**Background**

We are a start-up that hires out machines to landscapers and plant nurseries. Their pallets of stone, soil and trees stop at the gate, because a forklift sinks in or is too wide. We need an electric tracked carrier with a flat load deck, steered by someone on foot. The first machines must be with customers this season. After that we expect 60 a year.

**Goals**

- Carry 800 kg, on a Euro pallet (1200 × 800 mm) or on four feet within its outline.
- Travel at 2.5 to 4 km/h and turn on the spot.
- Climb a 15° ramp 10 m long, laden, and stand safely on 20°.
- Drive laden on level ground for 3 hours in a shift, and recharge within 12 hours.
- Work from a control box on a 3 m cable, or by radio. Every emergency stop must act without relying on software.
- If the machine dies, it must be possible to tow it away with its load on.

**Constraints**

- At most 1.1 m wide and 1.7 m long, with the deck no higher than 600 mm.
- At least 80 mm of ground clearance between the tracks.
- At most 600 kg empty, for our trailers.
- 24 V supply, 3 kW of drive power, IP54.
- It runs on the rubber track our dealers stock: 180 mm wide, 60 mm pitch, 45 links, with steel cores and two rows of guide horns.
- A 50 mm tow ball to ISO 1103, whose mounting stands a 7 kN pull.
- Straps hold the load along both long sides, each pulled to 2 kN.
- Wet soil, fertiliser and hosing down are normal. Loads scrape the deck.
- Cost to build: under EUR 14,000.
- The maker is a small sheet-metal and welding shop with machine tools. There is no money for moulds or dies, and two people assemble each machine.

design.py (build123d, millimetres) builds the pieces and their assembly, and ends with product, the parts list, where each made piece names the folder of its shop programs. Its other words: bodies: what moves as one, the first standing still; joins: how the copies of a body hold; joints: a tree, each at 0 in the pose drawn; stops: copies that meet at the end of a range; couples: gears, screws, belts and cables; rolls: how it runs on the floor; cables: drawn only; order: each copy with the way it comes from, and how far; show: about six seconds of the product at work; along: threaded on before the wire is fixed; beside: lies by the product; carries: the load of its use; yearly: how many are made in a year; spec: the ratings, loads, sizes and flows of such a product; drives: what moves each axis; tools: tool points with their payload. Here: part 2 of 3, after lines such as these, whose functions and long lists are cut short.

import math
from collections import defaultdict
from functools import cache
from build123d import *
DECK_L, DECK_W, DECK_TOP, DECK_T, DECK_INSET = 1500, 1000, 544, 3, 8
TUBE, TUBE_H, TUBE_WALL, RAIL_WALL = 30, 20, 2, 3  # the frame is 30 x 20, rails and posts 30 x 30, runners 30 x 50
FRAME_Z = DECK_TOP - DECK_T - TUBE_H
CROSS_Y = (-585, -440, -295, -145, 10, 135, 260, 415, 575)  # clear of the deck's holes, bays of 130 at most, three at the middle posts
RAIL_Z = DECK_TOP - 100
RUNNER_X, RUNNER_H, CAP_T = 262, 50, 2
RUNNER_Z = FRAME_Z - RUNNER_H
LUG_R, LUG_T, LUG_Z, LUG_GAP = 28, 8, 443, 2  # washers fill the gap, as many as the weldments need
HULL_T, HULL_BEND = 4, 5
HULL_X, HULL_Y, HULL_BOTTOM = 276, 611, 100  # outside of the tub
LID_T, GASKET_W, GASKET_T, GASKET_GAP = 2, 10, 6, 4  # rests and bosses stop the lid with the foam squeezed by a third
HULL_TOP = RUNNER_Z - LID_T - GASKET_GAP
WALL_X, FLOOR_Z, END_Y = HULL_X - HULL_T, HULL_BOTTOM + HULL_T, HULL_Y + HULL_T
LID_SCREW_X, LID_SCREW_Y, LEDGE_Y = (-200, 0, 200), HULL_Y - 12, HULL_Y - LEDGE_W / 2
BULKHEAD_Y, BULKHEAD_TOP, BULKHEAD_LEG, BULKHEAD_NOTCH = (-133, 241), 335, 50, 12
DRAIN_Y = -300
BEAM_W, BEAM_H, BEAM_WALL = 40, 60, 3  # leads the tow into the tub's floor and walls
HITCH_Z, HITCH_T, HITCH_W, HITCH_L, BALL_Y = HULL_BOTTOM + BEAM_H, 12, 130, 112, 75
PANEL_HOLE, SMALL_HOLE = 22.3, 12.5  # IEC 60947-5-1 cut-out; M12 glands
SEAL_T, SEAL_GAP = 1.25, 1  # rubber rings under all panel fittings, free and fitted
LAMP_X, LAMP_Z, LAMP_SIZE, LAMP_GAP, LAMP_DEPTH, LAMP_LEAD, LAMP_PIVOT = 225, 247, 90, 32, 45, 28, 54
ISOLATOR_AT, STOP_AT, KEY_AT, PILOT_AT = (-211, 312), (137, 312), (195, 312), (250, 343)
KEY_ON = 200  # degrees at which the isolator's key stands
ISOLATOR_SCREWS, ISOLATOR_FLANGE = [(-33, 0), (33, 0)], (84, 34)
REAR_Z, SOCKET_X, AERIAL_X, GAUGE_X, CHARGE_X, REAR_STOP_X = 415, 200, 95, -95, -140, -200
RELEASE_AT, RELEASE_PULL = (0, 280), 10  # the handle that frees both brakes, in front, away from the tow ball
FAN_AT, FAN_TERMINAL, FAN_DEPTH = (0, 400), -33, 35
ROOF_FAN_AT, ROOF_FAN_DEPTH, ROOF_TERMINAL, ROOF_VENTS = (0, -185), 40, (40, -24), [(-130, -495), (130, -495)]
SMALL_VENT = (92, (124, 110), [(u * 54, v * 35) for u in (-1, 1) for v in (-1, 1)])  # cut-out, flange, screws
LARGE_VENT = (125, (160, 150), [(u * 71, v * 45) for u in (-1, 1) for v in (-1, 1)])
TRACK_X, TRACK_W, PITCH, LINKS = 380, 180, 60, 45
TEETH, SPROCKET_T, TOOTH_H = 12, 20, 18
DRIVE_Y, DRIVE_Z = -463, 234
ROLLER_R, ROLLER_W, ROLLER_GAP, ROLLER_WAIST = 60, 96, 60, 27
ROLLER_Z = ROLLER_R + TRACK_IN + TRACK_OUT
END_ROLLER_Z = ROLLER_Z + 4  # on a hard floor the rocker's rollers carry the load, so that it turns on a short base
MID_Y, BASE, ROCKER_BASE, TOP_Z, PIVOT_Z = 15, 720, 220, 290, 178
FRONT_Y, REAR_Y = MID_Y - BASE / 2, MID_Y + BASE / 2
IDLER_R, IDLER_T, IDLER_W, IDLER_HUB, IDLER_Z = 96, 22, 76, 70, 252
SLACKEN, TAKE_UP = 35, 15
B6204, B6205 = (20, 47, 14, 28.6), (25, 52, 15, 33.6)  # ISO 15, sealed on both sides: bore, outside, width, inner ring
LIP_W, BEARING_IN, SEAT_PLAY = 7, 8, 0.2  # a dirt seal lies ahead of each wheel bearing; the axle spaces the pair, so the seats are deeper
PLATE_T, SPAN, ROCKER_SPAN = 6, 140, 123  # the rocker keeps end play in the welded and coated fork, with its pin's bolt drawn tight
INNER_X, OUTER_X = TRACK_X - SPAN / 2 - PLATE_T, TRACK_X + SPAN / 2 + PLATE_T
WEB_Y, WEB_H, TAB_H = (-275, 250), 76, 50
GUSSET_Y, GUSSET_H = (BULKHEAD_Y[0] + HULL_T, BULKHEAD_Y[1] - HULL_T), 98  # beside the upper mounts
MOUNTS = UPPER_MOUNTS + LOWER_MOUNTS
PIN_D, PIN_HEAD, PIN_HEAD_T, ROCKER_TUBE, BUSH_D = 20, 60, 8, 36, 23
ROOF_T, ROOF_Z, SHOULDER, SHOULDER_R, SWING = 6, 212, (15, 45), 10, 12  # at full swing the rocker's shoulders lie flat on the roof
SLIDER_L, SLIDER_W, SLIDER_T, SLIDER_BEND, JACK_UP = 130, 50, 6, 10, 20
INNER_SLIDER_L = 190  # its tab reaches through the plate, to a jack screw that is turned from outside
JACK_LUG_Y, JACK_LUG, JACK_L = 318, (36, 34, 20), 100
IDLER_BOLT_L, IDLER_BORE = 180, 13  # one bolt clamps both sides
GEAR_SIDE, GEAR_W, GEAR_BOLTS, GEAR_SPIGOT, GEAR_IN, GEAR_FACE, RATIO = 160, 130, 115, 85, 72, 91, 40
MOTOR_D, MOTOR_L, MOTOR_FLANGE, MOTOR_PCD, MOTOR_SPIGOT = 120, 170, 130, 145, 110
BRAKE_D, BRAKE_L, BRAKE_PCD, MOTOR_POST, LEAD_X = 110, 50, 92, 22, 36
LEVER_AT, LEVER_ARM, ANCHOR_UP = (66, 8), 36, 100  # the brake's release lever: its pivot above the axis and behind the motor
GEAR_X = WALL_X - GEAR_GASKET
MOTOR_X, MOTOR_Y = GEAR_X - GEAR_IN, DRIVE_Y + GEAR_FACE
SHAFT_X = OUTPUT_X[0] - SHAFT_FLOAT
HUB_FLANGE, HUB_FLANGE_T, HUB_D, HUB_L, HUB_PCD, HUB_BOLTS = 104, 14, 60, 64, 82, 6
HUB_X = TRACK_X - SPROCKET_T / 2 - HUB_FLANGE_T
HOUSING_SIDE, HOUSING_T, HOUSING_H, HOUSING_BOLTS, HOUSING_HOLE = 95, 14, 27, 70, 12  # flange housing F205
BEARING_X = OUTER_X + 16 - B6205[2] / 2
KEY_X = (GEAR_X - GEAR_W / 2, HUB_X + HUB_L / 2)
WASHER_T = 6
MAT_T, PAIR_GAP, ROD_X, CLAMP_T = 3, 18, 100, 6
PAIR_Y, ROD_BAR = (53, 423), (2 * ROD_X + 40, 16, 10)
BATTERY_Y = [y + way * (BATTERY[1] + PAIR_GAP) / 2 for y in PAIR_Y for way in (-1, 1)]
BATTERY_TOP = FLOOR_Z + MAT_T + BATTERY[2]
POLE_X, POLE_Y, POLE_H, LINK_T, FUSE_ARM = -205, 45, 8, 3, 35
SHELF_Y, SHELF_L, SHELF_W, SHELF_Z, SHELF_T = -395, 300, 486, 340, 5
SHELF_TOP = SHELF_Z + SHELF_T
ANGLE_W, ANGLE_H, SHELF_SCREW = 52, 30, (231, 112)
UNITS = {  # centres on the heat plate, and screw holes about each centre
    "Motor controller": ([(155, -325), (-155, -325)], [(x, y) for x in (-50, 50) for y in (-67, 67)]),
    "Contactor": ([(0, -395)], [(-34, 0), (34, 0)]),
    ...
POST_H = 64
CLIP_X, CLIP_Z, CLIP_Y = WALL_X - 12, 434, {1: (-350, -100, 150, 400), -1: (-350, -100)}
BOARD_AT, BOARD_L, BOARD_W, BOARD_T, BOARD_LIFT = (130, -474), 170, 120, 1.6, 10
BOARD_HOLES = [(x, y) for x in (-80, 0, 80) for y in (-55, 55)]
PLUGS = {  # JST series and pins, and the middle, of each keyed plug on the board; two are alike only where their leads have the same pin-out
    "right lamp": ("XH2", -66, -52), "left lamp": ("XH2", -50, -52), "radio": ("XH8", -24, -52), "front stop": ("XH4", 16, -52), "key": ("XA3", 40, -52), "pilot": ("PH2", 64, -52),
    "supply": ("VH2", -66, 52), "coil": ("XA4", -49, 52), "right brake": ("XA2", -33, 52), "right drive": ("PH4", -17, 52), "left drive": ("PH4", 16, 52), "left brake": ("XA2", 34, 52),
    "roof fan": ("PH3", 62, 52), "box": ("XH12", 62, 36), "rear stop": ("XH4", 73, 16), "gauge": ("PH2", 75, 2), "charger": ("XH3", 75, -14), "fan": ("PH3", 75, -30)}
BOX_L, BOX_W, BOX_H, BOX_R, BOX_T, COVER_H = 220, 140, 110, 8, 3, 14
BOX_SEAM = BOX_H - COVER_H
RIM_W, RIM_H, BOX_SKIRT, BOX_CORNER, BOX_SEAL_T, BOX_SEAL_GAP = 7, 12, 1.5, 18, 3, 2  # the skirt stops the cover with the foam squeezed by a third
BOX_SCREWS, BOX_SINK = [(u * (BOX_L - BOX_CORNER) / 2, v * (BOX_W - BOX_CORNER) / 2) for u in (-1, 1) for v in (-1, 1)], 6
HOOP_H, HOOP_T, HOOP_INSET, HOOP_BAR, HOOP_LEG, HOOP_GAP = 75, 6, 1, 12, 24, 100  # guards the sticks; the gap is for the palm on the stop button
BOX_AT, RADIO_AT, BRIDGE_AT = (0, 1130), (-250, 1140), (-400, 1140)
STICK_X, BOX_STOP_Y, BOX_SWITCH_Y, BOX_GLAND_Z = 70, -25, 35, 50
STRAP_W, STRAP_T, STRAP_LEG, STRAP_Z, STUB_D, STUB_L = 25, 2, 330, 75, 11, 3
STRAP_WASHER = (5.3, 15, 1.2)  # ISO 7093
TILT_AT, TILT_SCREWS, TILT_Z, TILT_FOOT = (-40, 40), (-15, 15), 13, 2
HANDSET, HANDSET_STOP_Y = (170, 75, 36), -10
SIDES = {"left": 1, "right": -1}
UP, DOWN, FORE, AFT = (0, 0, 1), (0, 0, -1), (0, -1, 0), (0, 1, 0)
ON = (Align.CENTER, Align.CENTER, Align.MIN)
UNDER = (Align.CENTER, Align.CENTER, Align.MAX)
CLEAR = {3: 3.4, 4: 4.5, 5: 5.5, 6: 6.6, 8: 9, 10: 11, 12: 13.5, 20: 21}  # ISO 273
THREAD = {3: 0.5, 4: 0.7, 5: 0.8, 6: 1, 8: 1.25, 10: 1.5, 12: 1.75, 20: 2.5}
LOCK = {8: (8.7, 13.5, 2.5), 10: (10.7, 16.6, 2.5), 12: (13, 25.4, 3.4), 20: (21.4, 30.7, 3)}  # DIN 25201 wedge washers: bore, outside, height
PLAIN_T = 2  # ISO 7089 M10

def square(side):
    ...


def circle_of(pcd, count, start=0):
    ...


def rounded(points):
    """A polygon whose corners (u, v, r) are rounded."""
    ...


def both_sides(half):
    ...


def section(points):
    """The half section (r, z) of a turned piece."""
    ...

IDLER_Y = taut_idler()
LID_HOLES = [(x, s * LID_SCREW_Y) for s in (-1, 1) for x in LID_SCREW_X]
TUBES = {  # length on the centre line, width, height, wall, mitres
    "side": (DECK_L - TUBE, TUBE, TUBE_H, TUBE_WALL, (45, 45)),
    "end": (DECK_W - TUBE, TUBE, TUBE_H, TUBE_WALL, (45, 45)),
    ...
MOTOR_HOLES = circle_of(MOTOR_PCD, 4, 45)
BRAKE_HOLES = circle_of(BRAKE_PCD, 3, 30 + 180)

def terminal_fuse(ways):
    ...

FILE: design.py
def make_twin_fuse():
    return terminal_fuse(2)


SHELF_HOLES = [(u * SHELF_SCREW[0], v * SHELF_SCREW[1]) for u in (-1, 1) for v in (-1, 1)]
UNIT_HOLES = [(x + u, y + v - SHELF_Y) for centres, holes in UNITS.values() for x, y in centres for u, v in holes]
PILLAR_HOLES = [(BOARD_AT[0] + u, BOARD_AT[1] + v - SHELF_Y) for u, v in BOARD_HOLES]


def make_heat_plate():
    with BuildPart() as plate:
        with BuildSketch():
            RectangleRounded(SHELF_W, SHELF_L, 6)
            for holes, d in ((SHELF_HOLES, CLEAR[6]), (UNIT_HOLES, 5), (PILLAR_HOLES, 3)):
                with Locations(*holes):
                    Circle(d / 2, mode=Mode.SUBTRACT)
        extrude(amount=SHELF_T)
    return plate.part


UNIT_FOOT = 6


def unit(name, foot, body, posts, sockets=()):
    """A bought unit for the heat plate: its foot, its body, its studs and its sockets."""
    with BuildPart() as part:
        with BuildSketch():
            RectangleRounded(*foot, 5)
            with Locations(*UNITS[name][1]):
                Circle(CLEAR[5] / 2, mode=Mode.SUBTRACT)
        extrude(amount=UNIT_FOOT)
        with BuildSketch():
            RectangleRounded(*body[:2], 4)
        extrude(amount=body[2])
        for at in posts:
            with Locations(at):
                Cylinder(6, POST_H, align=ON)
        for at in sockets:
            with Locations(at):
                Box(12, 14, body[2] + 8, align=ON)
    return part.part


PHASE_Y, MINUS_Y, PLUS_Y, COMMAND_AT = 42, 5, -45, (0, -20)


def make_motor_controller():
    posts = [(k * MOTOR_POST, PHASE_Y) for k in (-1, 0, 1)] + [(0, MINUS_Y), (0, PLUS_Y)]
    return unit("Motor controller", (120, 150), (120, 118, 50), posts, [(-LEAD_X, PHASE_Y), COMMAND_AT])


def make_contactor():
    return unit("Contactor", (82, 40), (52, 80, 50), [(0, -25), (0, 25)], [(16, 0)])


def make_negative_bar():
    return unit("Negative bar", (150, 28), (116, 26, 50), [(x, 0) for x in (-45, -15, 15, 45)])


def make_main_fuse():
    return unit("Main fuse", (138, 36), (104, 36, 50), [(-35, 0), (35, 0)])


def make_control_fuse():
    return unit("Control fuse", (76, 24), (44, 22, 50), [(-12, 0), (12, 0)])


def make_receiver():
    return unit("Receiver", (104, 50), (74, 50, 28), [], [(20, 0), (-20, 0)])


def make_logic_board():
    with BuildPart() as board:
        with BuildSketch():
            Rectangle(BOARD_L, BOARD_W)
            with Locations(*BOARD_HOLES):
                Circle(3.2 / 2, mode=Mode.SUBTRACT)
        extrude(amount=BOARD_T)
    return board.part


def make_board_pillar():
    with BuildPart() as pillar:
        with BuildSketch():
            RegularPolygon(5.5 / 2, 6, major_radius=False)
        extrude(amount=BOARD_LIFT)
        Cylinder(3 / 2, 6, align=UNDER)
        with Locations((0, 0, BOARD_LIFT)):
            Hole(3 / 2, 7)
    return pillar.part


# ================================================================ Lamps, switches, sockets, hitch
def turned(points):
    with BuildPart() as part:
        revolve(section(points), Axis.Z)
    return part.part


def make_lamp_bracket():
    with BuildPart() as bracket:
        x, reach = LAMP_SIZE / 2, LAMP_PIVOT + 9
        extrude(Plane.XZ * rounded(both_sides([(x + 3, 0, 6), (x + 3, reach), (x, reach), (x, 3, 3)])), 12, both=True)
        Cylinder(8 / 2, 16, align=UNDER)
        with Locations((0, 0, LAMP_PIVOT)):
            Cylinder(CLEAR[5] / 2, 2 * LAMP_SIZE, rotation=(0, 90, 0), mode=Mode.SUBTRACT)
    return bracket.part


def make_lamp_body():
    front = LAMP_GAP + LAMP_DEPTH
    with BuildPart() as lamp:
        with BuildSketch(Plane.XY.offset(LAMP_GAP)):
            RectangleRounded(LAMP_SIZE, LAMP_SIZE, 14)
        extrude(amount=LAMP_DEPTH)
        with Locations((0, 0, LAMP_GAP)), GridLocations(12, 0, 6, 1):
            Box(6, LAMP_SIZE, 14, align=ON, mode=Mode.SUBTRACT)
        with BuildSketch(Plane.XY.offset(front)):
            RectangleRounded(LAMP_SIZE - 8, LAMP_SIZE - 8, 10)
        extrude(amount=-4, mode=Mode.SUBTRACT)
        with Locations(*[(s * LAMP_SIZE / 2, 0, LAMP_PIVOT) for s in (-1, 1)]):
            Cylinder(5 / 2, 2 * 13, rotation=(0, 90, 0), mode=Mode.SUBTRACT)
    return lamp.part


def make_lamp_lens():
    with BuildPart() as lens:
        with BuildSketch(Plane.XY.offset(LAMP_GAP + LAMP_DEPTH - 4)):
            RectangleRounded(LAMP_SIZE - 8, LAMP_SIZE - 8, 10)
        extrude(amount=6)
        fillet(lens.edges().group_by(Axis.Z)[-1], 1.5)
    return lens.part


BARREL = 40
barrel = [(0, -BARREL), (10, -BARREL), (10, -20), (11, -20), (11, 0)]  # M22 x 1 neck and contact block behind the panel


def make_stop_button():
    return turned(barrel + [(14.5, 0), (14.5, 14), (11, 14), (11, 28), (20, 32), (20, 40, 3), (12, 45), (0, 46)])


def make_stop_ring():
    return turned([(11.2, 0), (26, 0), (26, 1), (11.2, 1)])


def make_key_legend():
    with BuildPart() as legend:
        with BuildSketch():
            Circle(34)
            Polygon((0, 0), (50, -18), (50, 50), (-10, 50), align=None, mode=Mode.INTERSECT)
            Circle(15)
            Circle(11.2, mode=Mode.SUBTRACT)
        extrude(amount=1)
    return legend.part


def make_key_switch():
    with BuildPart() as switch:
        revolve(section(barrel + [(14, 0), (14, 6), (10, 10), (0, 10)]), Axis.Z)
        with BuildSketch(Plane.YZ), Locations((0, 20)):
            RectangleRounded(20, 24, 6)
        extrude(amount=1.2, both=True)
    return switch.part


def make_isolator():
    with BuildPart() as isolator:
        revolve(section([(0, -44), (27, -44), (27, -HULL_T), (11, -HULL_T), (11, 20), (6, 20), (6, 13), (9, 13), (9, 8), (0, 8)]), Axis.Z)
        with Locations((0, 0, 13)):
            Box(18, 4.4, 7, rotation=(0, 0, KEY_ON - 90), align=ON, mode=Mode.SUBTRACT)  # the key's bayonet goes in at "off"
        with Locations((-15, 0, -44), (15, 0, -44)):
            Cylinder(6, 16, align=UNDER)
        with BuildSketch(Plane.XY.offset(-HULL_T)):
            SlotOverall(*ISOLATOR_FLANGE)
        extrude(amount=-12)
        with Locations(*[(u, v, -HULL_T) for u, v in ISOLATOR_SCREWS]):
            Hole(5 / 2, 9)
    return isolator.part


def make_isolator_seal():
    with BuildPart() as seal:
        with BuildSketch():
            SlotOverall(*ISOLATOR_FLANGE)
            Circle(11, mode=Mode.SUBTRACT)
            with Locations(*ISOLATOR_SCREWS):
                Circle(5 / 2, mode=Mode.SUBTRACT)
        extrude(amount=SEAL_T)
    return seal.part


def make_isolator_key():
    with BuildPart() as key:
        with Locations((0, 0, 8)):
            Cylinder(5.9, 34, align=ON)
            Box(17, 4, 4.9, align=ON)
        with BuildSketch(Plane.XZ), Locations((9, 40)):
            RectangleRounded(44, 18, 7)
        extrude(amount=3, both=True)
    return key.part


def make_pilot_lamp():
    return turned([(0, -28), (5, -28), (5, -14), (6, -14), (6, 0), (8, 0), (8, 2), (4, 6), (0, 7)])


def make_gauge():
    return turned(barrel + [(15, 0), (15, 10), (14, 11), (0, 11)])


def make_socket():
    return turned(barrel + [(15, 0), (15, 3), (11, 3), (11, 15), (0, 15)])


def make_box_plug():
    return turned([(11, 4), (15, 4), (15, 22), (11, 24), (11, 45), (7, 60), (0, 60), (0, 15), (11, 15)])


def make_bridging_plug():
    return turned([(11, 0), (15, 0), (15, 18), (11, 20), (11, 32, 3), (0, 32), (0, 11), (11, 11)])


def make_aerial():
    with BuildPart() as aerial:
        revolve(section([(0, -16), (6, -16), (6, 0), (10, 0), (10, 24), (0, 24)]), Axis.Z)
        with Locations((0, 0, 16)):
            Cone(6, 4, 90, rotation=(-90, 0, 0), align=ON)
    return aerial.part


RELEASE_HEAD = 4 - BARREL  # the handle's inner end, to which both cables are swaged


def make_release_barrel():
    top = RELEASE_HEAD + 4 + RELEASE_PULL
    with BuildPart() as part:
        revolve(section(barrel + [(15, 0), (15, 4), (8, 10), (4.05, 10), (4.05, top), (7.2, top), (7.2, RELEASE_HEAD), (0, RELEASE_HEAD)]), Axis.Z)
        with Locations((-3, 0, RELEASE_HEAD), (3, 0, RELEASE_HEAD)):
            Hole(2.7, 4)
    return part.part


def make_release_handle():
    with BuildPart() as handle:
        revolve(section([(0, RELEASE_HEAD), (7, RELEASE_HEAD), (7, RELEASE_HEAD + 4), (4, RELEASE_HEAD + 4), (4, 40), (0, 40)]), Axis.Z)
        with BuildSketch(Plane.XY.offset(34)):
            SlotOverall(64, 16)
        extrude(amount=14)
        fillet(handle.edges().group_by(Axis.Z)[-1], 4)
    return handle.part


def make_tow_ball():
    with BuildPart() as ball:
        revolve(section([(0, -38), (10, -38), (10, 0), (24, 0), (24, 8), (14.5, 14, 5), (14.5, 50), (0, 50)]), Axis.Z)
        with Locations((0, 0, 60)):
            Sphere(50 / 2)  # ISO 1103
        split(bisect_by=Plane.XY.offset(83.3), keep=Keep.BOTTOM)
    return ball.part


# ================================================================ Hand controls
def box_outline(inset=0):
    with BuildSketch() as outline:
        RectangleRounded(BOX_L - 2 * inset, BOX_W - 2 * inset, BOX_R - inset)
    return outline.sketch


def box_mouth():
    """The opening inside the rim; the cover's screws stay outside it."""
    with BuildSketch() as mouth:
        Rectangle(BOX_L - 2 * RIM_W, BOX_W - 2 * BOX_CORNER)
        Rectangle(BOX_L - 2 * BOX_CORNER, BOX_W - 2 * RIM_W)
        fillet(mouth.vertices(), 4)
    return mouth.sketch


def box_hoop():
    """The hoop's bar above the cover's edge, open before the stop button; the cover's screws pass it."""
    with BuildSketch() as hoop:
        add(box_outline(HOOP_INSET))
        add(box_outline(HOOP_INSET + HOOP_T), mode=Mode.SUBTRACT)
        with Locations(*BOX_SCREWS):
            Circle(9 / 2, mode=Mode.SUBTRACT)
        with Locations((0, -BOX_W / 2)):
            Rectangle(HOOP_GAP, 30, mode=Mode.SUBTRACT)
    return hoop.sketch


def make_box_cover():
    with BuildPart() as cover:
        extrude(Plane.XY.offset(BOX_SEAM) * box_outline(), COVER_H)
        fillet(cover.edges().group_by(Axis.Z)[-1], 2)
        extrude(Plane.XY.offset(BOX_SEAM) * box_mouth(), COVER_H - BOX_T, mode=Mode.SUBTRACT)
        extrude(Plane.XY.offset(BOX_SEAM) * box_outline(BOX_SKIRT), BOX_SEAL_GAP, mode=Mode.SUBTRACT)
        with Locations(*[(u, v, BOX_SEAM) for u, v in BOX_SCREWS]):
            Cylinder(4, BOX_SEAL_GAP, align=ON)
        with Locations(*[(u, v, BOX_H) for u, v in BOX_SCREWS]):
            CounterBoreHole(CLEAR[4] / 2, 8.5 / 2, BOX_SINK)
        with Locations(*[(u, v, BOX_H) for u, v in ((-STICK_X, 0), (STICK_X, 0), (0, BOX_STOP_Y), (0, BOX_SWITCH_Y))]):
            Hole(PANEL_HOLE / 2, BOX_T)
        inset = 2 * HOOP_INSET + HOOP_T
        with BuildSketch(Plane.XY.offset(BOX_H - 2)):  # the hoop's legs, rooted in the cover
            with GridLocations(HOOP_GAP + HOOP_LEG, BOX_W - inset, 2, 2):
                Rectangle(HOOP_LEG, HOOP_T)
            with GridLocations(BOX_L - inset, 0, 2, 1):
                Rectangle(HOOP_T, HOOP_LEG)
        extrude(amount=HOOP_H + 2)
        extrude(Plane.XY.offset(BOX_H + HOOP_H - HOOP_BAR) * box_hoop(), HOOP_BAR)
    return cover.part


def make_box_base():
    with BuildPart() as base:
        extrude(box_outline(), BOX_SEAM)
        fillet(base.edges().group_by(Axis.Z)[0], 2)
        extrude(Plane.XY.offset(BOX_T) * box_outline(BOX_T), BOX_SEAM - RIM_H - BOX_T, mode=Mode.SUBTRACT)
        extrude(Plane.XY.offset(BOX_SEAM - RIM_H) * box_mouth(), RIM_H, mode=Mode.SUBTRACT)
        with Locations(*[(TILT_AT[0] + u, TILT_AT[1], TILT_Z) for u in TILT_SCREWS]):
            Cylinder(5, TILT_Z - BOX_T, align=UNDER)
        with Locations(*[(u, v, BOX_SEAM) for u, v in BOX_SCREWS], *[(TILT_AT[0] + u, TILT_AT[1], TILT_Z) for u in TILT_SCREWS]):
            Hole(5 / 2, 9.5)  # blind, for M4 inserts
        with Locations(*[Plane((s * (BOX_L / 2 + STUB_L), 0, STRAP_Z), z_dir=(s, 0, 0)) for s in (-1, 1)]):
            Cylinder(STUB_D / 2, 15, align=UNDER)  # the strap's eyelets turn on these stubs
            Cylinder(6 / 2, 12.5, align=UNDER, mode=Mode.SUBTRACT)
        with BuildSketch(Plane.XZ.offset(BOX_W / 2)), Locations((0, BOX_GLAND_Z)):
            Circle(16.5 / 2)
        extrude(amount=-BOX_T, mode=Mode.SUBTRACT)
    return base.part


def make_box_seal():
    with BuildPart() as seal:
        with BuildSketch():
            add(box_outline(BOX_SKIRT + 0.2))
            add(box_mouth(), mode=Mode.SUBTRACT)
            with Locations(*BOX_SCREWS):
                Circle(8.4 / 2, mode=Mode.SUBTRACT)
        extrude(amount=BOX_SEAL_T)
    return seal.part


STRAP_R = BOX_L / 2 + (STUB_L + STRAP_T) / 2


def make_neck_strap():
    """Its eyelets lie on the x axis, its bight toward -y."""
    with BuildPart() as strap:
        with BuildSketch():
            with Locations((0, -STRAP_LEG / 2 + STRAP_R / 2)):
                for r, mode in ((STRAP_R, Mode.ADD), (STRAP_R - STRAP_T, Mode.SUBTRACT)):
                    SlotCenterToCenter(STRAP_LEG + STRAP_R, 2 * r, rotation=90, mode=mode)
        extrude(amount=STRAP_W / 2, both=True)
        split(bisect_by=Plane.XZ.offset(-STRAP_W / 2))
        Cylinder(STUB_D / 2 + 0.25, 3 * STRAP_R, rotation=(0, 90, 0), mode=Mode.SUBTRACT)
    return strap.part


def make_tilt_switch():
    with BuildPart() as switch:
        with BuildSketch():
            SlotOverall(42, 14)
            with Locations(*[(u, 0) for u in TILT_SCREWS]):
                Circle(CLEAR[4] / 2, mode=Mode.SUBTRACT)
        extrude(amount=TILT_FOOT)
        Cylinder(7, 18, align=ON)
    return switch.part


def make_stick():
    return turned(barrel + [(18, 0), (18, 4), (14, 8), (14, 12), (9, 16), (9, 20), (4, 24), (4, 42), (11, 48, 3), (11, 64, 7), (0, 64)])


def make_lamp_button():
    return turned(barrel + [(14, 0), (14, 8), (11, 8), (11, 11), (0, 11)])


def make_radio_handset():
    with BuildPart() as handset:
        with BuildSketch():
            RectangleRounded(*HANDSET[:2], 25)
        extrude(amount=HANDSET[2])
        fillet(handset.edges().group_by(Axis.Z)[-1], 6)
        with GridLocations(104, 0, 2, 1):
            Cylinder(16, 41, align=ON)
            Cylinder(6, 60, align=ON)
        with Locations((0, 22)), GridLocations(17, 0, 4, 1):
            Cylinder(6, 39, align=ON)
    return handset.part


def make_handset_stop():
    return turned([(0, 0), (12, 0), (12, 8), (9, 8), (9, 16), (16, 19), (16, 26, 3), (10, 30), (0, 31)])


# ================================================================ Standard parts
HEX = {8: (13, 5.3, 6.8), 10: (16, 6.4, 8.4), 12: (18, 7.5, 10.8), 16: (24, 10, 14.8), 20: (30, 12.5, 18)}  # across flats, head, nut


def hex_bolt(d, length):
    flats, head, _ = HEX[d]
    with BuildPart() as bolt:
        with BuildSketch():
            RegularPolygon(flats / 2, 6, major_radius=False)
        extrude(amount=head)
        revolve(section([(0, 0), (flats * 0.6, 0), (flats * 0.6, head - flats * 0.06), (flats * 0.48, head), (0, head)]), Axis.Z, mode=Mode.INTERSECT)
        Cylinder(d / 2, length, align=UNDER)
    return bolt.part


def socket_screw(d, length, head, high, key, edge=0.5):
    with BuildPart() as screw:
        revolve(section([(0, -length), (d / 2, -length), (d / 2, 0), (head / 2, 0), (head / 2, high, edge), (0, high)]), Axis.Z)
        with BuildSketch(Plane.XY.offset(high)):
            RegularPolygon(key / 2, 6, major_radius=False)
        extrude(amount=-high * 0.55, mode=Mode.SUBTRACT)
    return screw.part


def nut(d, flats, high):
    with BuildPart() as part:
        with BuildSketch():
            RegularPolygon(flats / 2, 6, major_radius=False)
            Circle(d / 2, mode=Mode.SUBTRACT)
        extrude(amount=high)
    return part.part


def closed_nut(d, flats, high):  # welded all round, it seals its hole in the hull
    with BuildPart() as part:
        add(nut(d, flats, high))
        with Locations((0, 0, high)):
            Cylinder(d / 2, 2, align=UNDER)
    return part.part


def lock_nut(d):
    flats, _, high = HEX[d]
    with BuildPart() as part:
        add(nut(d, flats, high))
        revolve(section([(d / 2, high), (flats / 2 - 0.5, high), (flats / 2 - 0.5, high + 3, 1.1), (d / 2, high + 3)]), Axis.Z)
    return part.part


def ring(bore, outside, high):
    return turned([(bore / 2, 0), (outside / 2, 0), (outside / 2, high), (bore / 2, high)])


def inner_ring(bearing):
    return ring(bearing[0], bearing[3], bearing[2])


def outer_ring(bearing):
    return ring(bearing[3] + 0.6, bearing[1], bearing[2])


def gland(d, cable, flats, high, neck=8):
    with BuildPart() as part:
        with BuildSketch():
            RegularPolygon(flats / 2, 6, major_radius=False)
        extrude(amount=3.5)
        revolve(section([(0, -neck), (d / 2, -neck), (d / 2, 5.5), (flats * 0.55, 5.5), (flats * 0.55, high, 4), (0, high)]), Axis.Z)
        Cylinder(cable / 2 + 0.2, 3 * high, mode=Mode.SUBTRACT)
    return part.part


def make_rocker_bush():
    r = (BUSH_D + 0.04) / 2  # ISO 3547: oversize for an H7 seat
    return turned([(PIN_D / 2, -20), (r, -20), (r, 0), (15, 0), (15, 1.5), (PIN_D / 2, 1.5)])


# ================================================================ Where each copy stands, what joins it, and in which order
PLACES, BODIES = defaultdict(list), defaultdict(list, frame=[])
JOINS, JOINTS, COUPLES, STOPS, DRIVES, ORDER, CABLES = [], [], [], [], [], [], []


def put(piece, point, way=UP, x=None, body="frame"):
    """Stands a copy at point with its z along way and its x along x; gives the copy's name."""
    x = x or ((0, 1, 0) if way[0] else (1, 0, 0))
    PLACES[piece].append(Plane(point, x_dir=x, z_dir=way).location)
    BODIES[body].append(name := f"{piece}-{len(PLACES[piece])}")
    return name


def plate(piece, s, x0, x1, y=0, z=0, body="frame"):
    """A plate that is drawn in side view, between x0 and x1 on the side s."""
    return put(piece, (min(s * x0, s * x1), y, z), (1, 0, 0), body=body)


def step(copies, way=UP, travel=60):
    return {"put": [copies] if isinstance(copies, str) else list(copies), "from": way, "travel": travel}


def group(name, steps, way=UP, travel=60, path=None):
    return [{"group": name, "steps": steps}, {"put": ["@" + name], "path": path} if path else step("@" + name, way, travel)]


def within(copies, way, travel=40, aside=0):
    """Lowered into the hull, past its flange, and then put on against way."""
    return {"put": [copies] if isinstance(copies, str) else list(copies), "path": [tuple(v * travel for v in way), *[(aside, 0, 0)] * bool(aside), (0, 0, 400)]}


def beyond(point, way, by):
    return tuple(p + w * by for p, w in zip(point, way))


def locked(piece, d, points, way, travel=60, body="frame", how=step):
    """Bolts or nuts of the size d, each on a pair of wedge washers; gives their two steps."""
    washers = [put(f"Lock washer M{d}", at, way, body=body) for at in points]
    return [how(washers, way, travel), how([put(piece, beyond(at, way, LOCK[d][2]), way, body=body) for at in points], way, travel)]


def join(kind, to, *copies):
    JOINS.extend([copy, to, kind] for copy in copies)


def flip(way):
    return tuple(-v for v in way)


def hinge(name, on, at, axis=(1, 0, 0), **more):
    JOINTS.append({"name": name, "type": "hinge", "on": on, "moves": name, "at": at, "axis": axis, **more})


# ---- Hull: MIG welded
tub = put("Tub", (0, 0, 0))
ORDER.append({"put": [tub]})
for y, way in zip(BULKHEAD_Y, (FORE, AFT)):
    join("weld", tub, bulkhead := put("Bulkhead", (0, y, FLOOR_Z), x=(-way[1], 0, 0)))
    ORDER.append(step(bulkhead, way, 700))
for s in SIDES.values():
    join("weld", tub, *(bosses := [put("Frame boss", (s * INNER_X, y, z), (-s, 0, 0)) for y, z in MOUNTS]))  # all round, which seals their holes
    ORDER.append(step(bosses, (s, 0, 0)))
rod_bars = [put("Rod bar", (0, y, FLOOR_Z)) for y in PAIR_Y]
angles = [put("Shelf angle", (s * WALL_X, SHELF_Y, SHELF_Z - HULL_T), x=(s, 0, 0)) for s in (1, -1)]
ledges = [put("Lid ledge", (0, s * LEDGE_Y, HULL_TOP - HULL_T), x=(s, 0, 0)) for s in (-1, 1)]
rests = [put("Lid rest", (s * RUNNER_X, 0, HULL_TOP), x=AFT) for s in (-1, 1)]
join("weld", tub, *rod_bars, *angles, *ledges, *rests)
ORDER += [step(rod_bars, UP, 400), step(rests)]
for (side, s), angle in zip(SIDES.items(), angles):
    nuts = [put("Weld nut M6", (s * SHELF_SCREW[0], SHELF_Y + e * SHELF_SCREW[1], SHELF_Z - HULL_T), DOWN) for e in (-1, 1)]
    join("weld", angle, *nuts)
    ORDER += group(side + " shelf angle", [{"put": [angle]}, step(nuts, DOWN)], FORE, 400)
for s, ledge in zip((-1, 1), ledges):
    bosses = [put("Lid boss", (x, s * LID_SCREW_Y, HULL_TOP + GASKET_GAP)) for x in LID_SCREW_X]
    join("weld", ledge, *bosses)
    ORDER += [step(ledge), step(bosses)]
front, rear = put("Front plate", (0, -HULL_Y, 0), FORE), put("Rear plate", (0, END_Y, 0), FORE)
for end, ledge, way in zip((front, rear), ledges, (FORE, AFT)):
    nuts = [put("Weld nut M10", (s * RUNNER_X, way[1] * HULL_Y, LUG_Z), flip(way), UP) for s in (-1, 1)]
    join("weld", end, *nuts, tub, ledge)
    ORDER += group(end[:-2].lower(), [{"put": [end]}, step(nuts, flip(way))], way)
hitch = put("Hitch plate", (0, END_Y, HITCH_Z))
on_beam = lambda x: (x, END_Y + BEAM_W / 2, HITCH_Z - BEAM_H / 2)
beam, caps = put("Hitch beam", on_beam(0)), [put("Hitch cap", on_beam(s * (HULL_X - BEAM_WALL)), (s, 0, 0)) for s in (1, -1)]
join("weld", rear, hitch, beam)
join("weld", beam, hitch, *caps)
ORDER += [step(beam, AFT), step(caps, AFT), step(hitch, AFT, 130)]


SEALS = {"Panel nut": "Panel seal", "Gland nut M12": "Gland seal", "Gland nut M16": "Gland seal M16"}


def panel_mount(piece, point, way, t=HULL_T, legend=None, nut_piece="Panel nut", x=None, hull=True, inside=None):
    """A switch or socket on its seal through a panel t thick, with its nut behind. legend: what is stuck on first, and onto which copy; inside: a part that moves in it."""
    layers = [*(legend or ())[:1], SEALS[nut_piece], piece]
    copies = [put(layer, beyond(point, way, k * SEAL_GAP), way, x) for k, layer in enumerate(layers)]
    if legend:
        join("glue", legend[1], copies[0])
    steps = [step(copy, way, 50) for copy in copies[:-1]] + [step(copies[-1:] + [inside] * bool(inside), way, 50)]
    back = put(nut_piece, beyond(point, way, -t), flip(way), x)
    return steps + [within(back, flip(way), 40, -point[0] / 2) if hull else step(back, flip(way), 45)]


# ---- Drain, front fittings and tow ball
ORDER += panel_mount("Drain valve", (0, DRAIN_Y, HULL_BOTTOM), DOWN, nut_piece="Gland nut M12")
on_front = lambda at: (at[0], -END_Y, at[1])
for s in SIDES.values():
    ORDER += panel_mount("Gland M12", on_front((s * LAMP_X, LAMP_Z - LAMP_LEAD)), FORE, nut_piece="Gland nut M12")
    lamp = [put(part, on_front((s * LAMP_X, LAMP_Z)), FORE) for part in ("Lamp bracket", "Lamp body", "Lamp lens")]
    join("glue", lamp[1], lamp[2])  # bonded as sold
    ORDER += [step(lamp, FORE), *[step(put("Screw M5x12", (s * LAMP_X + e * (LAMP_SIZE / 2 + 3), -END_Y - LAMP_PIVOT, LAMP_Z), (e, 0, 0)), (e, 0, 0)) for e in (-1, 1)],
              *locked("Nut M8", 8, [(s * LAMP_X, -HULL_Y, LAMP_Z)], AFT, 40, how=within)]
ORDER += panel_mount("Stop button", on_front(STOP_AT), FORE, legend=("Stop ring", front)) + panel_mount("Key switch", on_front(KEY_AT), FORE, legend=("Key legend", front))
ORDER += panel_mount("Pilot lamp", on_front(PILOT_AT), FORE, nut_piece="Gland nut M12")
isolator = beyond(on_front(ISOLATOR_AT), AFT, SEAL_GAP)
ORDER += [within(put("Isolator seal", beyond(on_front(ISOLATOR_AT), AFT, HULL_T), AFT), AFT),
          {"put": [put("Isolator", isolator, FORE)], "path": [(0, 27, 0), (60, 30, 0), (0, 0, 400)]}, step(put("Panel nut", on_front(ISOLATOR_AT), FORE), FORE, 100),
          step([put("Isolator screw", on_front((ISOLATOR_AT[0] + u, ISOLATOR_AT[1] + v)), FORE) for u, v in ISOLATOR_SCREWS], FORE, 100),
          {**step(put("Isolator key", isolator, FORE, (math.cos(math.radians(KEY_ON)), 0, math.sin(math.radians(KEY_ON)))), FORE, 100),
           "turn": {"at": on_front(ISOLATOR_AT), "axis": FORE, "angle": -90}}]
# Pulled and held, the handle lifts both brake levers, so that a dead machine can be towed; let go, the brakes' springs take it back
on_release = lambda out, u=0: (RELEASE_AT[0] + u, -END_Y - SEAL_GAP - out, RELEASE_AT[1])
handle = put("Release handle", on_release(0), FORE, body="brake release")
ORDER += panel_mount("Release barrel", on_release(-SEAL_GAP), FORE, inside=handle)
JOINTS.append({"name": "brake release", "type": "slide", "on": "frame", "moves": "brake release", "at": on_release(0), "axis": FORE, "range": [0, RELEASE_PULL], "holds_by": "hand"})
STOPS += [{"joint": "brake release", "at": at, "between": [handle, "Release barrel-1"]} for at in (0, RELEASE_PULL)]
COUPLES += [{"follows": side + " brake lever", "drive": "brake release", "ratio": math.degrees(1 / LEVER_ARM), "cable": True} for side in SIDES]

ORDER += [step(ball := put("Tow ball", (0, END_Y + BALL_Y, HITCH_Z + HITCH_T))), *locked("Nut M20", 20, [(0, END_Y + BALL_Y, HITCH_Z)], DOWN, 100)]


def wheel(name, kind, fit, s, y, z, on):
    """A roller or idler on its bearings and axle, with a spacer and a seal at each end; gives its copy and its steps."""
    bearing, label, width = (B6205, "6205", IDLER_W) if kind == "Idler" else (B6204, "6204", ROLLER_W)
    x = s * TRACK_X
    rim, shaft = put(kind, (x, y, z), (1, 0, 0), body=name), put(fit + " axle", (x, y, z), (1, 0, 0), body=on)
    steps = [{"put": [rim]}, step(shaft, (1, 0, 0), 140)]
    for end in (1, -1):
        way, at = (end, 0, 0), lambda depth: (x + end * (width / 2 - depth), y, z)
        rings = [put(f"Bearing {label} {part}", at(BEARING_IN + bearing[2]), way, body=body) for part, body in (("inner", on), ("outer", name))]
        spacer, seal = put(fit + " spacer", at(BEARING_IN), way, body=on), put(kind + " seal", at(LIP_W), way, body=name)
        join("press", rim, rings[1], seal)
        steps += [step(rings, way), step(spacer, way), step(seal, way)]
    hinge(name, on, (x, y, z))
    return rim, steps


def shims(s, y, z, span, body):
    return [put("Shim", (s * TRACK_X + end * span / 2, y, z), (-end, 0, 0), body=body) for end in (1, -1)]


def axle_bolts(s, y, z, reach, body="frame"):
    """A locked M12 bolt into each end of an axle, reach from the track's middle."""
    return [one for end in (s, -s) for one in locked("Bolt M12x30", 12, [(s * TRACK_X + end * reach, y, z)], (end, 0, 0), 40, body)]

for side, s in SIDES.items():
    OUT, IN, drive, rotor = (s, 0, 0), (-s, 0, 0), side + " drive", side + " rotor"
    on_axis = lambda x, u=0, v=0: (s * x, DRIVE_Y + u, DRIVE_Z + v)

    # ---- Gearbox, motor and brake go in as one
    motor_at = lambda back=0, u=0, v=0: (s * MOTOR_X + u, MOTOR_Y + back, DRIVE_Z + v)
    gearbox = [put("Gearbox case", on_axis(GEAR_X), OUT), put("Gearbox output", on_axis(GEAR_X), OUT, body=drive), put("Gearbox input", motor_at(), FORE, body=rotor)]
    motor = [put("Motor stator", motor_at(), FORE), put("Motor rotor", motor_at(), FORE, body=rotor)]
    brake = [put("Brake body", motor_at(MOTOR_L), FORE), put("Brake disc", motor_at(MOTOR_L), FORE, body=rotor)]
    lever = side + " brake lever"
    brake.append(put("Brake lever", motor_at(MOTOR_L), FORE, body=lever))
    hinge(lever, "frame", motor_at(MOTOR_L + LEVER_AT[1], 0, LEVER_AT[0]), range=[0, round(math.degrees(RELEASE_PULL / LEVER_ARM))], holds_by="hand")
    ORDER += group(side + " gear motor", [
        {"put": gearbox}, step(put("Flange gasket", on_axis(GEAR_X), OUT), OUT), step(motor, AFT), *locked("Screw M8x25", 8, [motor_at(12, u, v) for u, v in MOTOR_HOLES], AFT, 230),
        step(brake, AFT), step([put("Screw M6x60", motor_at(MOTOR_L + BRAKE_L, u, v), AFT) for u, v in BRAKE_HOLES], AFT, 70)], path=[(-s * 62, 0, 0), (0, 0, 400)])
    ORDER += locked("Bolt M10x20", 10, [on_axis(HULL_X, u, v) for u, v in square(GEAR_BOLTS)], OUT)
    hinge(drive, "frame", on_axis(TRACK_X))
    hinge(rotor, "frame", motor_at(), AFT)
    COUPLES.append({"follows": rotor, "drive": drive, "ratio": s * RATIO, "between": [gearbox[2], gearbox[1]], "unit": True})
    DRIVES.append({"joint": drive, "by": motor, "rated": 160, "peak": 400, "speed": 450, "brake": True})

    # ---- Drive shaft and sprocket
    shaft = put("Drive shaft", on_axis(0), OUT, body=drive)
    keys = [put("Key", on_axis(x), OUT, body=drive) for x in KEY_X]
    ORDER += group(side + " shaft", [{"put": [shaft]}, step(keys, AFT, 20)], OUT, 160)
    ORDER += [step(put("Clamp washer", on_axis(SHAFT_X), IN, body=drive), IN, 20), *locked("Bolt M12x30", 12, [on_axis(SHAFT_X - WASHER_T)], IN, 40, drive)]
    hub, sprocket = put("Sprocket hub", on_axis(HUB_X), OUT, body=drive), put("Sprocket", on_axis(TRACK_X - SPROCKET_T / 2), OUT, body=drive)
    screws = locked("Screw M10x35", 10, [on_axis(TRACK_X + SPROCKET_T / 2, u, v) for u, v in circle_of(HUB_PCD, HUB_BOLTS)], OUT, body=drive)
    ORDER += group(side + " sprocket", [{"put": [hub]}, step(sprocket, OUT), *screws], OUT, 120)
    ORDER.append(step(put("Hub spacer", on_axis(HUB_X + HUB_L), OUT, body=drive), OUT))

    # ---- Track frame: MIG welded, the webs' tabs plug welded from outside
    inner, outer = plate("Inner plate", s, INNER_X, INNER_X + PLATE_T), plate("Outer plate", s, OUTER_X - PLATE_T, OUTER_X)
    webs = [put("Frame web", (s * TRACK_X, y + PLATE_T / 2, PIVOT_Z), FORE) for y in WEB_Y]
    roof = put("Frame roof", (s * TRACK_X, sum(WEB_Y) / 2, ROOF_Z))
    gussets = [put("Frame gusset", (s * (INNER_X + PLATE_T), y + s * PLATE_T / 2, ROOF_Z + ROOF_T), (0, -s, 0), OUT) for y in GUSSET_Y]
    lug = put("Jack lug", (s * OUTER_X, JACK_LUG_Y, IDLER_Z), AFT, (0, 0, s))
    jack_nut = put("Weld nut M12", (s * (INNER_X + PLATE_T + JACK_UP), GUSSET_Y[1] + PLATE_T / 2, IDLER_Z), AFT, UP)
    join("weld", inner, *webs, roof, *gussets)
    join("weld", outer, *webs, roof, lug)
    join("weld", roof, *gussets)
    join("weld", gussets[1], jack_nut)
    frame = [{"put": [inner]}, step(webs, OUT), step(roof, OUT, 150), step(gussets[0], UP, 120),
             *group(side + " jack gusset", [{"put": [gussets[1]]}, step(jack_nut, AFT)], UP, 120),
             *group(side + " outer plate", [{"put": [outer]}, step(lug, OUT)], OUT)]

    # ---- Rocker with two rollers
    rocker, rims = side + " rocker", {}
    hinge(rocker, "frame", (s * TRACK_X, MID_Y, PIVOT_Z), range=[-SWING, SWING], holds_by="load")
    tube = put("Rocker tube", (s * TRACK_X, MID_Y, PIVOT_Z), OUT, body=rocker)
    cheeks = [plate("Rocker plate", s, TRACK_X + e * ROCKER_SPAN / 2, TRACK_X + e * (ROCKER_SPAN / 2 + PLATE_T), MID_Y, PIVOT_Z, rocker) for e in (1, -1)]
    bushes = [put("Rocker bush", (s * (TRACK_X + e * (ROCKER_SPAN / 2 + PLATE_T)), MID_Y, PIVOT_Z), (s * e, 0, 0), body=rocker) for e in (1, -1)]
    join("weld", tube, *cheeks)
    join("press", tube, *bushes)
    STOPS += [{"joint": rocker, "at": at, "between": [cheeks[0], roof]} for at in (-SWING, SWING)]
    steps = [{"put": [tube]}, step(cheeks[0], OUT), step(cheeks[1], IN), step(bushes[0], OUT), step(bushes[1], IN)]
    for number, y in ((2, MID_Y - ROCKER_BASE / 2), (3, MID_Y + ROCKER_BASE / 2)):
        name = f"{side} roller {number}"
        rims[name], built = wheel(name, "Roller", "Rocker", s, y, ROLLER_Z, rocker)
        steps += group(name, built, DOWN, 100) + [step(shims(s, y, ROLLER_Z, ROCKER_SPAN, rocker), DOWN)] + axle_bolts(s, y, ROLLER_Z, ROCKER_SPAN / 2 + PLATE_T, rocker)
    frame += group(rocker, steps, DOWN, 180)
    frame += [step(put("Rocker pin", (s * OUTER_X, MID_Y, PIVOT_Z), OUT), OUT, 170), step(put("End washer", (s * INNER_X, MID_Y, PIVOT_Z), IN), IN, 20),
              *locked("Bolt M12x30", 12, [(s * (INNER_X - WASHER_T), MID_Y, PIVOT_Z)], IN, 40)]

    # ---- Fixed rollers
    for label, y, z, way in (("roller 1", FRONT_Y, END_ROLLER_Z, DOWN), ("roller 4", REAR_Y, END_ROLLER_Z, DOWN), ("top roller", MID_Y, TOP_Z, UP)):
        name = f"{side} {label}"
        rims[name], built = wheel(name, "Roller", "Roller", s, y, z, "frame")
        frame += group(name, built, way, 110) + [step(shims(s, y, z, SPAN, "frame"), way)] + axle_bolts(s, y, z, SPAN / 2 + PLATE_T)

    # ---- Idler: two jack screws push it back, and one bolt through its axle clamps it in both slots
    # Slots and jacks have TAKE_UP more for a track that has stretched; the track is drawn new and taut, so the range ends there
    tension, idler, jacks = side + " tension", side + " idler", {}
    slide = {"name": tension, "type": "slide", "on": "frame", "moves": tension, "at": (s * TRACK_X, IDLER_Y, IDLER_Z), "axis": AFT, "range": [-SLACKEN, 0], "after": jacks}
    JOINTS.append(slide)
    rims[idler], built = wheel(idler, "Idler", "Idler", s, IDLER_Y, IDLER_Z, tension)
    on_idler = lambda x: (s * x, IDLER_Y, IDLER_Z)
    sliders = [put(piece, on_idler(x), OUT, body=tension) for piece, x in (("Tension slider", OUTER_X), ("Inner slider", INNER_X - SLIDER_T))]
    join("weld", sliders[1], clamp_nut := put("Weld nut M12", on_idler(INNER_X - SLIDER_T), IN, body=tension))
    clamp = locked("Idler bolt", 12, [on_idler(OUTER_X + SLIDER_T)], OUT, IDLER_BOLT_L + 10, tension)
    frame += group(idler, built, AFT, 170) + [step(shims(s, IDLER_Y, IDLER_Z, SPAN, tension), AFT), step(sliders[0], OUT)]
    frame += group(side + " inner slider", [{"put": [sliders[1]]}, step(clamp_nut, IN)], IN) + clamp
    slide["holds_by"] = [sliders[0], outer]
    STOPS.append({"joint": tension, "at": -SLACKEN, "between": [clamp[1]["put"][0], outer]})
    for label, x, tip, holder, face, away in (("outer", OUTER_X + JACK_UP, IDLER_Y - SLIDER_L, lug, JACK_LUG_Y - JACK_LUG[2] / 2, (s * 40, 0, 0)),
                                              ("inner", INNER_X + PLATE_T + JACK_UP, IDLER_Y - INNER_SLIDER_L, gussets[1], GUSSET_Y[1] - PLATE_T / 2, (0, 0, 120))):
        name, at, out = f"{side} {label} jack", (s * x, tip - JACK_L, IDLER_Z), round(tip - face) + 2
        jack, lock = put("Jack screw", at, FORE, UP, name), put("Nut M12", (s * x, face + 0.03, IDLER_Z), FORE, UP, name)  # the lock nut is drawn tight
        jacks[name] = -360 * SLACKEN / THREAD[12]
        JOINTS.append({"name": name, "type": "screw", "on": "frame", "moves": name, "at": at, "axis": AFT, "pitch": THREAD[12],
                       "range": [-360 * out / THREAD[12], 0], "comes_out": True, "holds_by": [lock, holder]})
        frame += group(name, [{"put": [jack]}, step(lock, AFT, 80)], path=[(0, -out, 0), away])
    ORDER += group(side + " track frame", frame, OUT, 200)
    ORDER += locked("Bolt M12x30", 12, [(s * (INNER_X + PLATE_T), y, z) for y, z in MOUNTS], OUT, 200)

    # ---- Self-aligning outer bearing of the drive shaft, bolted where the shaft puts it; and the track
    unit_parts = put("Bearing housing", on_axis(OUTER_X), OUT, (0, s, 0)), put("Bearing insert", on_axis(BEARING_X), OUT, body=drive)
    join("press", shaft, unit_parts[1])
    behind = [{"put": [put(piece, on_axis(OUTER_X - PLATE_T - by, u, v), IN)], "path": [(-s * (19 - by), 0, 0), (0, 0, 4 * v)]}
              for u, v in square(HOUSING_BOLTS) for piece, by in (("Washer M10", 0), ("Lock nut M10", PLAIN_T))]
    ORDER += [step(unit_parts, OUT), step([put("Washer M10", on_axis(OUTER_X + HOUSING_T, u, v), OUT) for u, v in square(HOUSING_BOLTS)], OUT),
              step([put("Bolt M10x40", on_axis(OUTER_X + HOUSING_T + PLAIN_T, u, v), OUT) for u, v in square(HOUSING_BOLTS)], OUT),
              *behind, step(put("End washer", on_axis(BEARING_X + B6205[2]), OUT, body=drive), OUT),
              *locked("Bolt M12x30", 12, [on_axis(BEARING_X + B6205[2] + WASHER_T)], OUT, body=drive)]
    track = put("Track", (s * TRACK_X, 0, 0), (1, 0, 0))
    ORDER.append({"put": [track], "in_place": "wound"})  # endless: it is levered over the wheels with the idler forward
    COUPLES += [{"follows": name, "drive": drive, "between": [rim, sprocket], "belt": track} for name, rim in rims.items()]
    STOPS.append({"joint": tension, "at": 0, "between": [rims[idler], track]})

# ---- Heat plate with the electrics; screws of M6 and under go in with thread locker, which is not drawn
for s, places in CLIP_Y.items():
    clips = [put("Cable clip", (s * WALL_X, y, CLIP_Z), (-s, 0, 0)) for y in places]
    join("glue", tub, *clips)
    ORDER.append(within(clips, (-s, 0, 0)))
steps = [{"put": [put("Heat plate", (0, SHELF_Y, SHELF_Z))]}]
for piece, (centres, holes) in UNITS.items():
    steps += [step([put(piece, (x, y, SHELF_TOP)) for x, y in centres]),
              step([put("Screw M5x12", (x + u, y + v, SHELF_TOP + UNIT_FOOT)) for x, y in centres for u, v in holes])]
BOARD_Z = SHELF_TOP + BOARD_LIFT
steps += [step([put("Board pillar", (x, SHELF_Y + y, SHELF_TOP)) for x, y in PILLAR_HOLES]), step(put("Logic board", (*BOARD_AT, BOARD_Z))),
          step([put("Screw M3x6", (x, SHELF_Y + y, BOARD_Z + BOARD_T)) for x, y in PILLAR_HOLES])]
ORDER += group("electrics", steps, UP, 150) + [step([put("Screw M6x16", (x, SHELF_Y + y, SHELF_TOP)) for x, y in SHELF_HOLES], UP, 150)]

# ---- Batteries: two strings of two, each with its link and its fuse
POLE_Z, ROD_L = BATTERY_TOP + POLE_H, 260
ORDER.append(step([put("Battery mat", (0, y, FLOOR_Z)) for y in PAIR_Y], UP, 400))
batteries = [put("Battery", (0, y, FLOOR_Z + MAT_T)) for y in BATTERY_Y]
ORDER += [{"put": batteries[3:], "path": [(0, 0, 10), (0, -30, 0), (0, 0, 400)]}, step(batteries[:3], UP, 400),  # the last one slides under the ledge
          step([put("Battery rod", (s * ROD_X, y, FLOOR_Z + 0.5 + ROD_L)) for y in PAIR_Y for s in (-1, 1)], UP, 400),
          step([put("Battery clamp", (0, y, BATTERY_TOP)) for y in PAIR_Y], UP, 150),
          *locked("Nut M8", 8, [(s * ROD_X, y, BATTERY_TOP + CLAMP_T) for y in PAIR_Y for s in (-1, 1)], UP, 150),
          step([put("Battery link", (POLE_X, y, POLE_Z), x=AFT) for y in PAIR_Y] + [put("Pole lug", (POLE_X, y - POLE_Y, POLE_Z)) for y in BATTERY_Y[::2]]
               + [put(fuse, (POLE_X, y + POLE_Y, POLE_Z)) for fuse, y in zip(("String fuse", "Twin fuse"), BATTERY_Y[1::2])], UP, 150),
          *locked("Bolt M8x16", 8, [(POLE_X, y + s * POLE_Y, POLE_Z + LINK_T) for y in BATTERY_Y for s in (-1, 1)], UP, 150)]

# ---- Rear fittings and lid
for piece, x in (("Box socket", SOCKET_X), ("Gauge", GAUGE_X), ("Charge socket", CHARGE_X)):
    ORDER += panel_mount(piece, (x, END_Y, REAR_Z), AFT)
ORDER += panel_mount("Stop button", (REAR_STOP_X, END_Y, REAR_Z), AFT, legend=("Stop ring", rear))

ORDER += panel_mount("Aerial", (AERIAL_X, END_Y, REAR_Z), AFT, nut_piece="Gland nut M12", x=(-1, 0, 0))
join("glue", tub, seal := put("Lid seal", (0, 0, HULL_TOP)))
ORDER += [step(put(piece, (FAN_AT[0], END_Y, FAN_AT[1]), AFT), AFT) for piece in ("Vent seal", "Filter fan")]
ORDER.append(within([put("Screw M5x12", (FAN_AT[0] + u, HULL_Y, FAN_AT[1] + v), FORE) for u, v in SMALL_VENT[2]], FORE, 55))
hoods = [("Roof fan", ROOF_FAN_AT)] + [("Roof vent", at) for at in ROOF_VENTS]
lid = [{"put": [put("Lid", (0, 0, RUNNER_Z - LID_T))]}, step([put("Roof seal", (*at, RUNNER_Z)) for _, at in hoods]), step([put(piece, (*at, RUNNER_Z)) for piece, at in hoods]),
       step([put("Screw M5x12", (x + u, y + v, RUNNER_Z - LID_T), DOWN) for _, (x, y) in hoods for u, v in LARGE_VENT[2]], DOWN)]
ORDER += [step(seal), *group("lid", lid), step([put("Screw M6x12", (x, y, RUNNER_Z)) for x, y in LID_HOLES])]

# ---- Deck: TIG welded, the plate by stitches
EDGE_X, EDGE_Y, TUBE_Z = (DECK_W - TUBE) / 2, (DECK_L - TUBE) / 2, FRAME_Z + TUBE_H / 2
sides = [put("Side tube", (s * EDGE_X, 0, TUBE_Z), x=(0, -s, 0)) for s in (1, -1)]
ends = [put("End tube", (0, s * EDGE_Y, TUBE_Z), x=(s, 0, 0)) for s in (1, -1)]
crosses = [put("Cross tube", (0, y, TUBE_Z)) for y in CROSS_Y]
ties = [put("Tie tube", (0, y, TUBE_Z - TUBE_H)) for y in CROSS_Y[1::2]]
JOINS += [[tie, cross, "weld"] for tie, cross in zip(ties, crosses[1::2])]
steps = [{"put": [sides[0]]}, step(ends + crosses, (-1, 0, 0)), step(sides[1], (-1, 0, 0))]
for s, tube in zip((1, -1), sides):
    corners = [put("Corner post", (s * EDGE_X, e * EDGE_Y, FRAME_Z - TUBES["corner post"][0] / 2), (-e, 0, 0), UP) for e in (1, -1)]
    middles = [put("Middle post", (s * EDGE_X, y, FRAME_Z - TUBES["middle post"][0] / 2), (1, 0, 0), UP) for y in (CROSS_Y[1], 0, CROSS_Y[7])]  # the outer two at doubled tubes
    rail = put("Rail", (s * EDGE_X, 0, RAIL_Z + TUBE / 2), (-1, 0, 0))
    runner = put("Runner", (s * RUNNER_X, 0, RUNNER_Z + RUNNER_H / 2), x=AFT)
    caps = [put("Runner cap", (s * RUNNER_X, e * (DECK_L / 2 - CAP_T), RUNNER_Z + RUNNER_H / 2), (0, e, 0)) for e in (1, -1)]
    lugs = [put("Deck lug", (s * RUNNER_X, e * (END_Y + LUG_GAP), LUG_Z), (0, e, 0), (-e, 0, 0)) for e in (1, -1)]
    join("weld", tube, *ends, *crosses, *corners, *middles)
    join("weld", rail, *corners, *middles)
    join("weld", runner, *ends, *crosses, *ties, *caps, *lugs)
    steps += [step(corners + middles, DOWN), step(rail, DOWN), step(runner, DOWN), step(caps, DOWN), step(lugs, DOWN)]
deck = put("Deck plate", (0, 0, DECK_TOP - DECK_T))
join("weld", deck, *sides, *ends, *crosses)
ORDER += group("deck", steps + [step(ties, DOWN), step(deck)], UP, 100)
for e in (1, -1):
    ORDER.append({"put": [put("Washer M10", (s * RUNNER_X, e * END_Y, LUG_Z), (0, e, 0)) for s in (1, -1)], "path": [(0, 0, -45), (0, e * 150, 0)]})
    ORDER += locked("Screw M10x25", 10, [(s * RUNNER_X, e * (END_Y + LUG_GAP + LUG_T), LUG_Z) for s in (1, -1)], (0, e, 0), 35)

# ---- Hand controls
in_box = lambda u, v, z: (BOX_AT[0] + u, BOX_AT[1] + v, z)
cover, base = put("Box cover", in_box(0, 0, 0)), put("Box base", in_box(0, 0, 0))
steps = [{"put": [cover]}]
for piece, u, v, legend in (("Stick", -STICK_X, 0, None), ("Stick", STICK_X, 0, None), ("Stop button", 0, BOX_STOP_Y, ("Stop ring", cover)), ("Lamp button", 0, BOX_SWITCH_Y, None)):
    steps += panel_mount(piece, in_box(u, v, BOX_H), UP, BOX_T, legend, hull=False)
on_stub = lambda s, out=0: in_box(s * (BOX_L / 2 + STUB_L + out), 0, STRAP_Z)
on_tilt = lambda u, up=0: in_box(TILT_AT[0] + u, TILT_AT[1], TILT_Z + up)
inserts = [put("Insert M4", at) for at in [in_box(u, v, BOX_SEAM) for u, v in BOX_SCREWS] + [on_tilt(u) for u in TILT_SCREWS]]
studs = [put("Insert M5", on_stub(s), (s, 0, 0)) for s in (1, -1)]
join("press", base, *inserts, *studs)  # heat-set
join("glue", base, box_seal := put("Box seal", in_box(0, 0, BOX_SEAM)))
box = [{"put": [base]}, step(inserts, UP, 100), *[step(insert, (s, 0, 0), 20) for insert, s in zip(studs, (1, -1))],
       step(put("Tilt switch", on_tilt(0)), UP, 100), step([put("Screw M4x8", on_tilt(u, TILT_FOOT)) for u in TILT_SCREWS], UP, 100),
       *panel_mount("Gland M16", in_box(0, -BOX_W / 2, BOX_GLAND_Z), FORE, BOX_T, nut_piece="Gland nut M16", hull=False),
       step(box_seal), *group("box cover", steps), step([put("Screw M4x16", in_box(u, v, BOX_H - BOX_SINK)) for u, v in BOX_SCREWS], UP, 100)]
reach = STRAP_LEG + STRAP_R
droop = math.asin(STRAP_Z / math.hypot(reach, STRAP_W / 2)) - math.atan(STRAP_W / 2 / reach)
box.append({"put": [put("Neck strap", in_box(0, 0, STRAP_Z), (0, -math.sin(droop), math.cos(droop)))], "in_place": "threaded"})  # its eyelets over the stubs
for s in (1, -1):
    box += [step(put("Strap washer", on_stub(s), (s, 0, 0)), (s, 0, 0), 20), step(put("Screw M5x12", on_stub(s, STRAP_WASHER[2]), (s, 0, 0)), (s, 0, 0), 20)]
for_radio = [put("Radio handset", (*RADIO_AT, 0)), put("Handset stop", (RADIO_AT[0], RADIO_AT[1] + HANDSET_STOP_Y, HANDSET[2])), put("Bridging plug", (*BRIDGE_AT, 0))]
ORDER += [step(put("Box plug", (SOCKET_X, END_Y + SEAL_GAP, REAR_Z), AFT), AFT, 30)] + group("control box", box) + [step(for_radio)]


# ================================================================ Harness, inside the hull
def cable(d, colour, *points, bend=3.5, ends=("frame", "frame")):
    """A cable along straights from point to point, bent at so many diameters in each corner; ends: the bodies that its ends are fast to."""
    p = [Vector(point) for point in points]
    ways = [(b - a).normalized() for a, b in zip(p, p[1:])]
    through = [(p[0], ways[0])]
    for corner, a, b in zip(p[1:], ways, ways[1:]):
        back = bend * d * math.tan(math.radians(a.get_angle(b)) / 2)
        through += [(corner - a * back, a), (corner + b * back, b)]
    through.append((p[-1], ways[-1]))
    kept = [t for t, after in zip(through, through[1:]) if (t[0] - after[0]).length > 1] + through[-1:]
    bodies = [ends[0], *["frame"] * (len(kept) - 2), ends[1]]
    CABLES.append({"d": d, "finish": colour + " plastic", "through": [[body, [round(v, 1) for v in at], [round(v, 3) for v in way]] for body, (at, way) in zip(bodies, kept)]})


def arch(d, colour, start, z, end, *by):
    """Up from start, level at z past the points by, and down onto end."""
    cable(d, colour, start, (*start[:2], z), *[(*at, z) for at in by], (*end[:2], z), end)


def on_unit(piece, u, v, up=POST_H, copy=0):
    x, y = UNITS[piece][0][copy]
    return x + u, y + v, SHELF_TOP + up


def plug(name, aside=0):
    return BOARD_AT[0] + PLUGS[name][1] + aside, BOARD_AT[1] + PLUGS[name][2], BOARD_Z + BOARD_T


STUD_Z, FUSE_Z, INSIDE_Y = SHELF_TOP + POST_H - 6, POLE_Z + 28, BARREL - END_Y - SEAL_GAP
ISOLATOR_IN, ISOLATOR_OUT = [(ISOLATOR_AT[0] + u, 54 - END_Y, ISOLATOR_AT[1] + 6) for u in (-15, 15)]

# Power: both strings to the isolator along the right wall, on to the main fuse and the contactor; both minus poles to the bar
FUSE_X, FUSE_Y = POLE_X + FUSE_ARM, [y + POLE_Y for y in BATTERY_Y[1::2]]
cable(12, "red", (FUSE_X, FUSE_Y[1] - 6, FUSE_Z), (FUSE_X, FUSE_Y[1] - 50, FUSE_Z), (FUSE_X, FUSE_Y[1] - 110, FUSE_Z + 15), (FUSE_X, FUSE_Y[0] + 110, FUSE_Z + 15),
      (FUSE_X, FUSE_Y[0] + 50, FUSE_Z), (FUSE_X, FUSE_Y[0] + 6, FUSE_Z))
cable(12, "red", (FUSE_X, FUSE_Y[0] - 6, FUSE_Z), (FUSE_X, FUSE_Y[0] - 50, FUSE_Z), (-CLIP_X, -20, CLIP_Z), (-CLIP_X, -440, CLIP_Z), (ISOLATOR_IN[0], -490, CLIP_Z), (*ISOLATOR_IN[:2], CLIP_Z), ISOLATOR_IN)
arch(12, "red", ISOLATOR_OUT, 452, on_unit("Main fuse", -35, 0))
cable(12, "red", on_unit("Main fuse", 41, 0, POST_H - 6), (-60, -455, STUD_Z), on_unit("Contactor", -5, -28, POST_H - 6))
for y, u in zip(BATTERY_Y[::2], (-15, 15)):
    cable(12, "black", (POLE_X + 40, y - POLE_Y, POLE_Z + 7), (u, y - POLE_Y, POLE_Z + 7), (u, y - POLE_Y - 65, POLE_Z + 7), (u, y - POLE_Y - 150, STUD_Z), on_unit("Negative bar", u, 6, POST_H - 6))
